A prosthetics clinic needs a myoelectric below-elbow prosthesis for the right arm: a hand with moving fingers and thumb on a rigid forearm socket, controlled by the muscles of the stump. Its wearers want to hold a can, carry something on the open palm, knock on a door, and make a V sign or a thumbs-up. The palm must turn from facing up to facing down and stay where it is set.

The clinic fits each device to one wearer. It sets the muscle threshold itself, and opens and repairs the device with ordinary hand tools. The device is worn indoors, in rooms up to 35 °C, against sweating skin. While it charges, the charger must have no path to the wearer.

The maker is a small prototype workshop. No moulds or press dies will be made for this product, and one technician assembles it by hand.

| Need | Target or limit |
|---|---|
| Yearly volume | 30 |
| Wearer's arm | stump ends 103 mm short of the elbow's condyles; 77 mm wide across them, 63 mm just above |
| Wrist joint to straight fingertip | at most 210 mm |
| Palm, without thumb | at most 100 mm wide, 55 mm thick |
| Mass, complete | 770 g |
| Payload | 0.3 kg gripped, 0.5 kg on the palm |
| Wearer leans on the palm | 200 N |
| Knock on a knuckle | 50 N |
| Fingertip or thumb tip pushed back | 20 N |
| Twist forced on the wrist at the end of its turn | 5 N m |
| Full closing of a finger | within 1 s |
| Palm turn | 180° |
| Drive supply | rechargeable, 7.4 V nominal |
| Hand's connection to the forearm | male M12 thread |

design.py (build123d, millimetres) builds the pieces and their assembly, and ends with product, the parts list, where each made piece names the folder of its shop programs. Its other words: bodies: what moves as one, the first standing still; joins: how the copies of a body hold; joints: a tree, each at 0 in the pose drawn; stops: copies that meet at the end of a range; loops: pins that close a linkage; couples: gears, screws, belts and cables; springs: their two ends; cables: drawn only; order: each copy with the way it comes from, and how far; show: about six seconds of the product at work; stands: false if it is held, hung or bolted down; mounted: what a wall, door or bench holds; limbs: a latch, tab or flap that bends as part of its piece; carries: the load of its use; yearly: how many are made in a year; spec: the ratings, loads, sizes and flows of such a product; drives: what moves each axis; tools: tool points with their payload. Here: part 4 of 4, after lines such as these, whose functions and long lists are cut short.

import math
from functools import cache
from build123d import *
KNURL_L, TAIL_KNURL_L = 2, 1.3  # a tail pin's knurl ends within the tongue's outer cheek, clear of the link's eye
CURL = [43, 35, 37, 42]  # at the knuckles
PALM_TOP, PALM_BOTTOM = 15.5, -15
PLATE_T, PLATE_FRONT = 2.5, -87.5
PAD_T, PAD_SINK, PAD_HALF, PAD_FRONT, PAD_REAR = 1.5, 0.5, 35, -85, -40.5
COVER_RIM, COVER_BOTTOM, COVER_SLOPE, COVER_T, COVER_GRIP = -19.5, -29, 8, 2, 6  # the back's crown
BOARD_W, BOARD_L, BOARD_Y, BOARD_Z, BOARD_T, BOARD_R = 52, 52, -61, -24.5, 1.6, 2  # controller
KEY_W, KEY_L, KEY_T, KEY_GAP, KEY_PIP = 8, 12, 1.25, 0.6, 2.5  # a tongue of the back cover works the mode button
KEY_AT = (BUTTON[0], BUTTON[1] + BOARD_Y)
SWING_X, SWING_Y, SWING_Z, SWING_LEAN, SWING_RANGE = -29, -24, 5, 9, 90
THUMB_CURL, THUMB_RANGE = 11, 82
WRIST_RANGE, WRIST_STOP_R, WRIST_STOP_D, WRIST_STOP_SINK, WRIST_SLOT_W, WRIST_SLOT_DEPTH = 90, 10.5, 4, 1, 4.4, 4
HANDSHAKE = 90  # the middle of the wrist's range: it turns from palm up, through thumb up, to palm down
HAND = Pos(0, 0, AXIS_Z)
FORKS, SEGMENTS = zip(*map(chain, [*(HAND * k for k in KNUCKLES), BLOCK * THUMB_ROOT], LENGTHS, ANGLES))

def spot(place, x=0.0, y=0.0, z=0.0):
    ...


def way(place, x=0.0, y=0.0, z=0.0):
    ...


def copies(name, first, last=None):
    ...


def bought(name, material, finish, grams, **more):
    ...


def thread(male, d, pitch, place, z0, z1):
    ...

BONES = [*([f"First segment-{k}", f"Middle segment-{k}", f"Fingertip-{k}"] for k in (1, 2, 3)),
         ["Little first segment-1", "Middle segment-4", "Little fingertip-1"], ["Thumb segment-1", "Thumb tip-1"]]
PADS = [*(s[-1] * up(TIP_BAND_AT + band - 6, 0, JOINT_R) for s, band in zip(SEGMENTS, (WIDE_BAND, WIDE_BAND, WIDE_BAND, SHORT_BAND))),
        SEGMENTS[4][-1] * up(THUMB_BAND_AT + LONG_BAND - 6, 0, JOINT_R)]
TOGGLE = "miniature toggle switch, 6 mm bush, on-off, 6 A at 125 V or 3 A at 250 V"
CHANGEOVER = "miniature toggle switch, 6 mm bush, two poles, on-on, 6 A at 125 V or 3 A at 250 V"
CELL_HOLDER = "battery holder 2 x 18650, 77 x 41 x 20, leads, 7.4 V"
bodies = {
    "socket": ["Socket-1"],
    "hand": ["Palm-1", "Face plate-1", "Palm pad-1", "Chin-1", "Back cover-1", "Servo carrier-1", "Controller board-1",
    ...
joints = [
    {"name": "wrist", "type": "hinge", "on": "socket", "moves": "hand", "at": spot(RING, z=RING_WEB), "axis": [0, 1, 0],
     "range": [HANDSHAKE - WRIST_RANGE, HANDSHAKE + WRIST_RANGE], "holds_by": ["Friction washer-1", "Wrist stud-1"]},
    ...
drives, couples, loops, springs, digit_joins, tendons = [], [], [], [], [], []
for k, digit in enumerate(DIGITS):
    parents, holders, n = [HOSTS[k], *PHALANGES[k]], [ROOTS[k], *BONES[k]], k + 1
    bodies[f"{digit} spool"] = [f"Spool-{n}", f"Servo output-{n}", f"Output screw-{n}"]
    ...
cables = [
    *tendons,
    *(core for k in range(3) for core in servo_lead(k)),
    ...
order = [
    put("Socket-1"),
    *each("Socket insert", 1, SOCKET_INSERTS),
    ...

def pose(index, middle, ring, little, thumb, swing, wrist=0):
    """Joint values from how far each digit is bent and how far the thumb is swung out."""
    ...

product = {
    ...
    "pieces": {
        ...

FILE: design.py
        "Signal header": bought("JST XH header, 2 poles, 2.5 mm, 3 A", "pa66", "white plastic", 0.2),
        "Signal plug": bought("JST XH plug, 2 poles, 2.5 mm, 3 A", "pa66", "white plastic", 0.2),
        "Cell": {"bought": "CELL 18650", "grams": 45},
        "Cell holder": bought(CELL_HOLDER, "abs", "black plastic", 13.2),
        "Holder contacts": bought(CELL_HOLDER, "spring steel, nickel plated", "nickel", 1.3, flexible=True),
        "Protection board": bought("2S lithium protection board, 8 A, with balancer and thermistor", "FR4", "green", 2.5),
        "Fuse": bought("resettable strap fuse for battery packs, 3.5 A hold, 15 V", "nickel tabs, polymer", "nickel", 0.4),
        "Amplifier battery": bought("9 V alkaline block battery, 0.55 Ah", "steel case with cells", "printed grey", 46),
        "Battery clip": bought("snap clip for a 9 V battery, with leads", "pvc", "black plastic", 2.4),
        "Main switch": bought(CHANGEOVER, "brass", "nickel plated", 4.2, threads=[thread(True, 6, 0.75, Pos(), 0.5, 9)]),
        "Main switch lever": bought(CHANGEOVER, "brass", "chrome", 0.9),
        "Switch": bought(TOGGLE, "brass", "nickel plated", 3, threads=[thread(True, 6, 0.75, Pos(), 0.5, 9)]),
        "Switch lever": bought(TOGGLE, "brass", "chrome", 0.9),
        "Switch nut": bought("panel nut M6 x 0.75, 8 across flats", "brass", "nickel plated", 0.4, threads=[thread(False, 6, 0.75, Pos(), 0, 2)]),
        "Grommet": bought("rubber grommet for a 5 mm hole, 5 x 3, 1.5 mm panel", "rubber", "black rubber", 0.2, flexible=True),
        "Cable tie": bought("nylon cable tie, 2.5 wide, tail cut off", "pa66", "natural white nylon", 0.1),
        "Inline plug": bought("inline barrel plug 5.5 x 2.1 on its lead", "pvc", "dark grey plastic", 4),
        "Inline jack": bought("inline barrel jack 5.5 x 2.1 on its lead", "pvc", "dark grey plastic", 4),
        "Charging jack": bought("inline barrel jack 3.5 x 1.35, metal body, 2 A", "brass", "nickel plated", 4),
        "Electrode washer": bought("large washer ISO7093 M3, 9 x 0.8, stainless", "stainless steel 304", "stainless steel", 0.35),
        "Solder tag": bought("solder tag M3, straight", "brass", "tinned", 0.1),
        "Wrist bush": bought("flanged plain bush 12 x 14 x 9, flange 20, plastic", "filled pa6 with solid lubricant", "dark grey plastic", 0.8),
        "Wrist stop pin": {"bought": "ISO2338 4x10"},
        "Wrist washer": {"bought": "ISO7089 M12"},
        "Wave washer": {"bought": "DIN137 M12"},
        "Wrist nut": {"bought": "ISO7040 M12"},
        "Thumb pivot": {"bought": "ISO4762 M6x45", "finish": "blackened steel"},
        "Thumb washer": {"bought": "ISO7089 M6", "finish": "blackened steel"},
        "Disc spring": bought("disc spring DIN 2093 B, 12.5 x 6.2 x 0.5, 293 N", "spring steel", "blackened steel", 0.36, flexible=True),
        "Thumb nut": {"bought": "ISO7040 M6"},
        "Knuckle pin": bought("hinge pin 2 x 21, knurled at one end, hardened", "stainless steel 420", "stainless steel", 0.5),
        "Joint pin": bought("hinge pin 2 x 15, knurled at one end", "stainless steel 304", "stainless steel", 0.4),
        "Tail pin": bought(f"hinge pin 2 x 5, knurled over {TAIL_KNURL_L} at one end", "stainless steel 304", "stainless steel", 0.12),
        "Tendon bead": bought("stop bead for cord, 4 x 3, bore 0.8", "brass", "blackened brass", 0.3),
        **{f"{host} insert": {"bought": "INSERT M3x4"} for host in ("Palm", "Chin", "Knuckle", "Socket", "Box")},
        "Small insert": {"bought": "INSERT M2x3"},
        "Small screw": {"bought": "ISO7045 M2x4", "finish": "blackened steel"},
        "Cap screw": {"bought": "ISO7045 M2x6", "finish": "blackened steel"},
        "Plate screw": {"bought": "ISO10642 M3x6", "finish": "brass"},
        "Chin screw": {"bought": "TAPPING 2.9x9.5", "finish": "brass"},
        "Frame screw": {"bought": "ISO7045 M3x10", "finish": "blackened steel"},
        "Cover screw": {"bought": "ISO10642 M3x10", "finish": "blackened steel"},
        "Corner screw": {"bought": "ISO7045 M3x10", "finish": "stainless steel"},
        "Neck screw": {"bought": "ISO4762 M3x40"},  # set with a thread locker that plastics bear
        "Flange screw": {"bought": "ISO7045 M2x6", "finish": "brass"},  # set with the same locker
        "Servo screw": {"bought": "TAPPING 2x7"},
        "Output screw": {"bought": "ISO7045 M2x4"},  # set with the same locker
        "Countersunk screw": {"bought": "ISO10642 M3x8", "finish": "blackened steel"},
        "Battery screw": {"bought": "ISO7045 M3x6", "finish": "stainless steel"},
        "Box screw": {"bought": "ISO7045 M3x6", "finish": "blackened steel"},
        "Electrode screw": {"bought": "ISO7045 M3x6", "finish": "stainless steel"},
        "Clip screw": {"bought": "ISO7045 M3x4", "finish": "stainless steel"},
    },
    "bodies": bodies,
    "joins": [
        *digit_joins,
        # the inserts are melted in
        *([c, host, "press"] for host, inserts in [
            ("Palm-1", copies("Palm insert", 1, 10)), ("Chin-1", copies("Chin insert", 1, 2)), ("Socket-1", [*copies("Socket insert", 1, 6), *copies("Small insert", 9, 10)]),
            ("Sensor box-1", [*copies("Box insert", 1, 2), "Small insert-5"]), ("Battery box-1", copies("Box insert", 3, 6)),
            ("Back cover-1", copies("Small insert", 1, 4)), ("Thumb block-1", copies("Small insert", 6, 8)),
            *((f"Knuckle-{k}", copies("Knuckle insert", 2 * k - 1, 2 * k)) for k in (1, 2, 3, 4))] for c in inserts),
        ["Thumb friction washer-1", "Palm-1", "glue"], ["Thumb pad-1", "Thumb block lid-1", "glue"], ["Flank pad-1", "Thumb block-1", "glue"],
        ["Wrist bush-1", "Wrist ring-1", "press"], ["Wrist stop pin-1", "Wrist stud-1", "press"], ["Friction washer-1", "Wrist ring-1", "glue"],
        ["Palm pad-1", "Face plate-1", "glue"], ["Liner-1", "Socket-1", "glue"], ["End pad-1", "Socket-1", "glue"],
        *([electrode, "Socket-1", "glue"] for electrode in copies("Electrode", 1, 3)), ["Cell holder-1", "Battery box-1", "glue"],
        ["Protection board-1", "Battery box-1", "glue"], ["Fuse-1", "Battery box-1", "glue"], ["Charging jack-1", "Jack clip-1", "clamp"],
        # plugs and the battery's clip are pushed on by hand, and held by their own springs and latches
        ["Battery clip-1", "Amplifier battery-1", "press"], ["Inline plug-1", "Inline jack-1", "press"],
        *([f"Grommet-{k + 1}", host, "snap"] for k, host in enumerate([*["Back cover-1"] * 2, *["Sensor box-1"] * 2, *["Battery box-1"] * 2])),
        *(join for kind, count in (("Servo", 5), ("Power", 1), ("Signal", 1)) for k in range(1, count + 1)
          for join in ([f"{kind} header-{k}", "Controller board-1", "solder"], [f"{kind} plug-{k}", f"{kind} header-{k}", "press"])),
    ],
    "joints": joints,
    "stops": [*({"joint": "wrist", "at": HANDSHAKE + side * WRIST_RANGE, "between": ["Wrist stop pin-1", "Wrist ring-1"]} for side in (-1, 1)),
              *({"joint": "thumb swing", "at": swing - SWING_LEAN, "between": ["Thumb block-1", "Palm-1"]} for swing in (0, SWING_RANGE))],
    "limbs": [{"name": "mode key", "of": "Back cover-1", "at": spot(HAND, KEY_AT[0] + KEY_L, KEY_AT[1], COVER_BOTTOM + KEY_T / 2), "axis": [0, 1, 0], "range": [0, 2],
               "box": [[KEY_AT[0] - (KEY_W + KEY_GAP) / 2, KEY_AT[1] - (KEY_W + KEY_GAP) / 2, COVER_BOTTOM - 1], [KEY_AT[0] + KEY_L, KEY_AT[1] + (KEY_W + KEY_GAP) / 2, BOARD_Z]]}],
    "loops": loops,
    "couples": couples,
    "springs": springs,
    "drives": drives,
    # 0.5 kg lie on the palm, or the four fingertips' pads share 0.3 kg
    "tools": [{"on": "Palm pad-1", "at": spot(HAND, 0, (PAD_FRONT + PAD_REAR) / 2, PALM_TOP + PLATE_T + PAD_T - PAD_SINK), "payload_kg": 0.5},
              *({"on": BONES[k][2], "at": spot(PADS[k]), "payload_kg": 0.3 / 4} for k in range(4))],
    "cables": cables,
    "order": order,
    "show": [
        {"move": pose(0, 0, 0, 0, 0, 70), "seconds": 0.8},  # open
        {"move": pose(48, 56, 59, 59, 14, 0), "seconds": 0.9},  # grip
        {"move": pose(0, 0, 80, 80, 14, 0), "seconds": 0.6},
        {"move": pose(0, 0, 80, 80, 58, 0), "seconds": 0.6},  # V sign
        {"move": pose(0, 0, 80, 80, 0, 90, 30), "seconds": 0.7},
        {"move": pose(84, 84, 84, 84, 0, 90, HANDSHAKE), "seconds": 1.1},  # thumbs-up
        {"move": pose(10, 10, 10, 10, 0, 70, HANDSHAKE + WRIST_RANGE), "seconds": 1.1},  # palm down
        {"move": pose(50, 50, 50, 50, 20, 70, HANDSHAKE + WRIST_RANGE), "seconds": 0.7},
        {"move": pose(*CURL, THUMB_CURL, SWING_LEAN), "seconds": 1.6},
    ],
    "carries": [{"on": ["Palm pad-1"], "newtons": 5}],
    "stands": False,
    "mounted": ["Socket-1"],
    "spec": {
        "grams": 770, "volts": 7.4, "mates": [["Wrist stud-1", "M12"]],
        "loads": [{"on": "Knuckle-2", "newtons": 50, "way": [0, 0, -1]}, {"joint": "wrist", "newton_metres": 5},  # a knock, and the other hand at the wrist's stop
                  {"on": "Palm pad-1", "newtons": 200, "way": [0, 0, -1]},  # the wearer leans on the hand
                  *({"on": BONES[k][-1], "newtons": 20, "way": way(SEGMENTS[k][-1], z=-1), "at": spot(PADS[k])} for k in (1, 4))],
    },
}
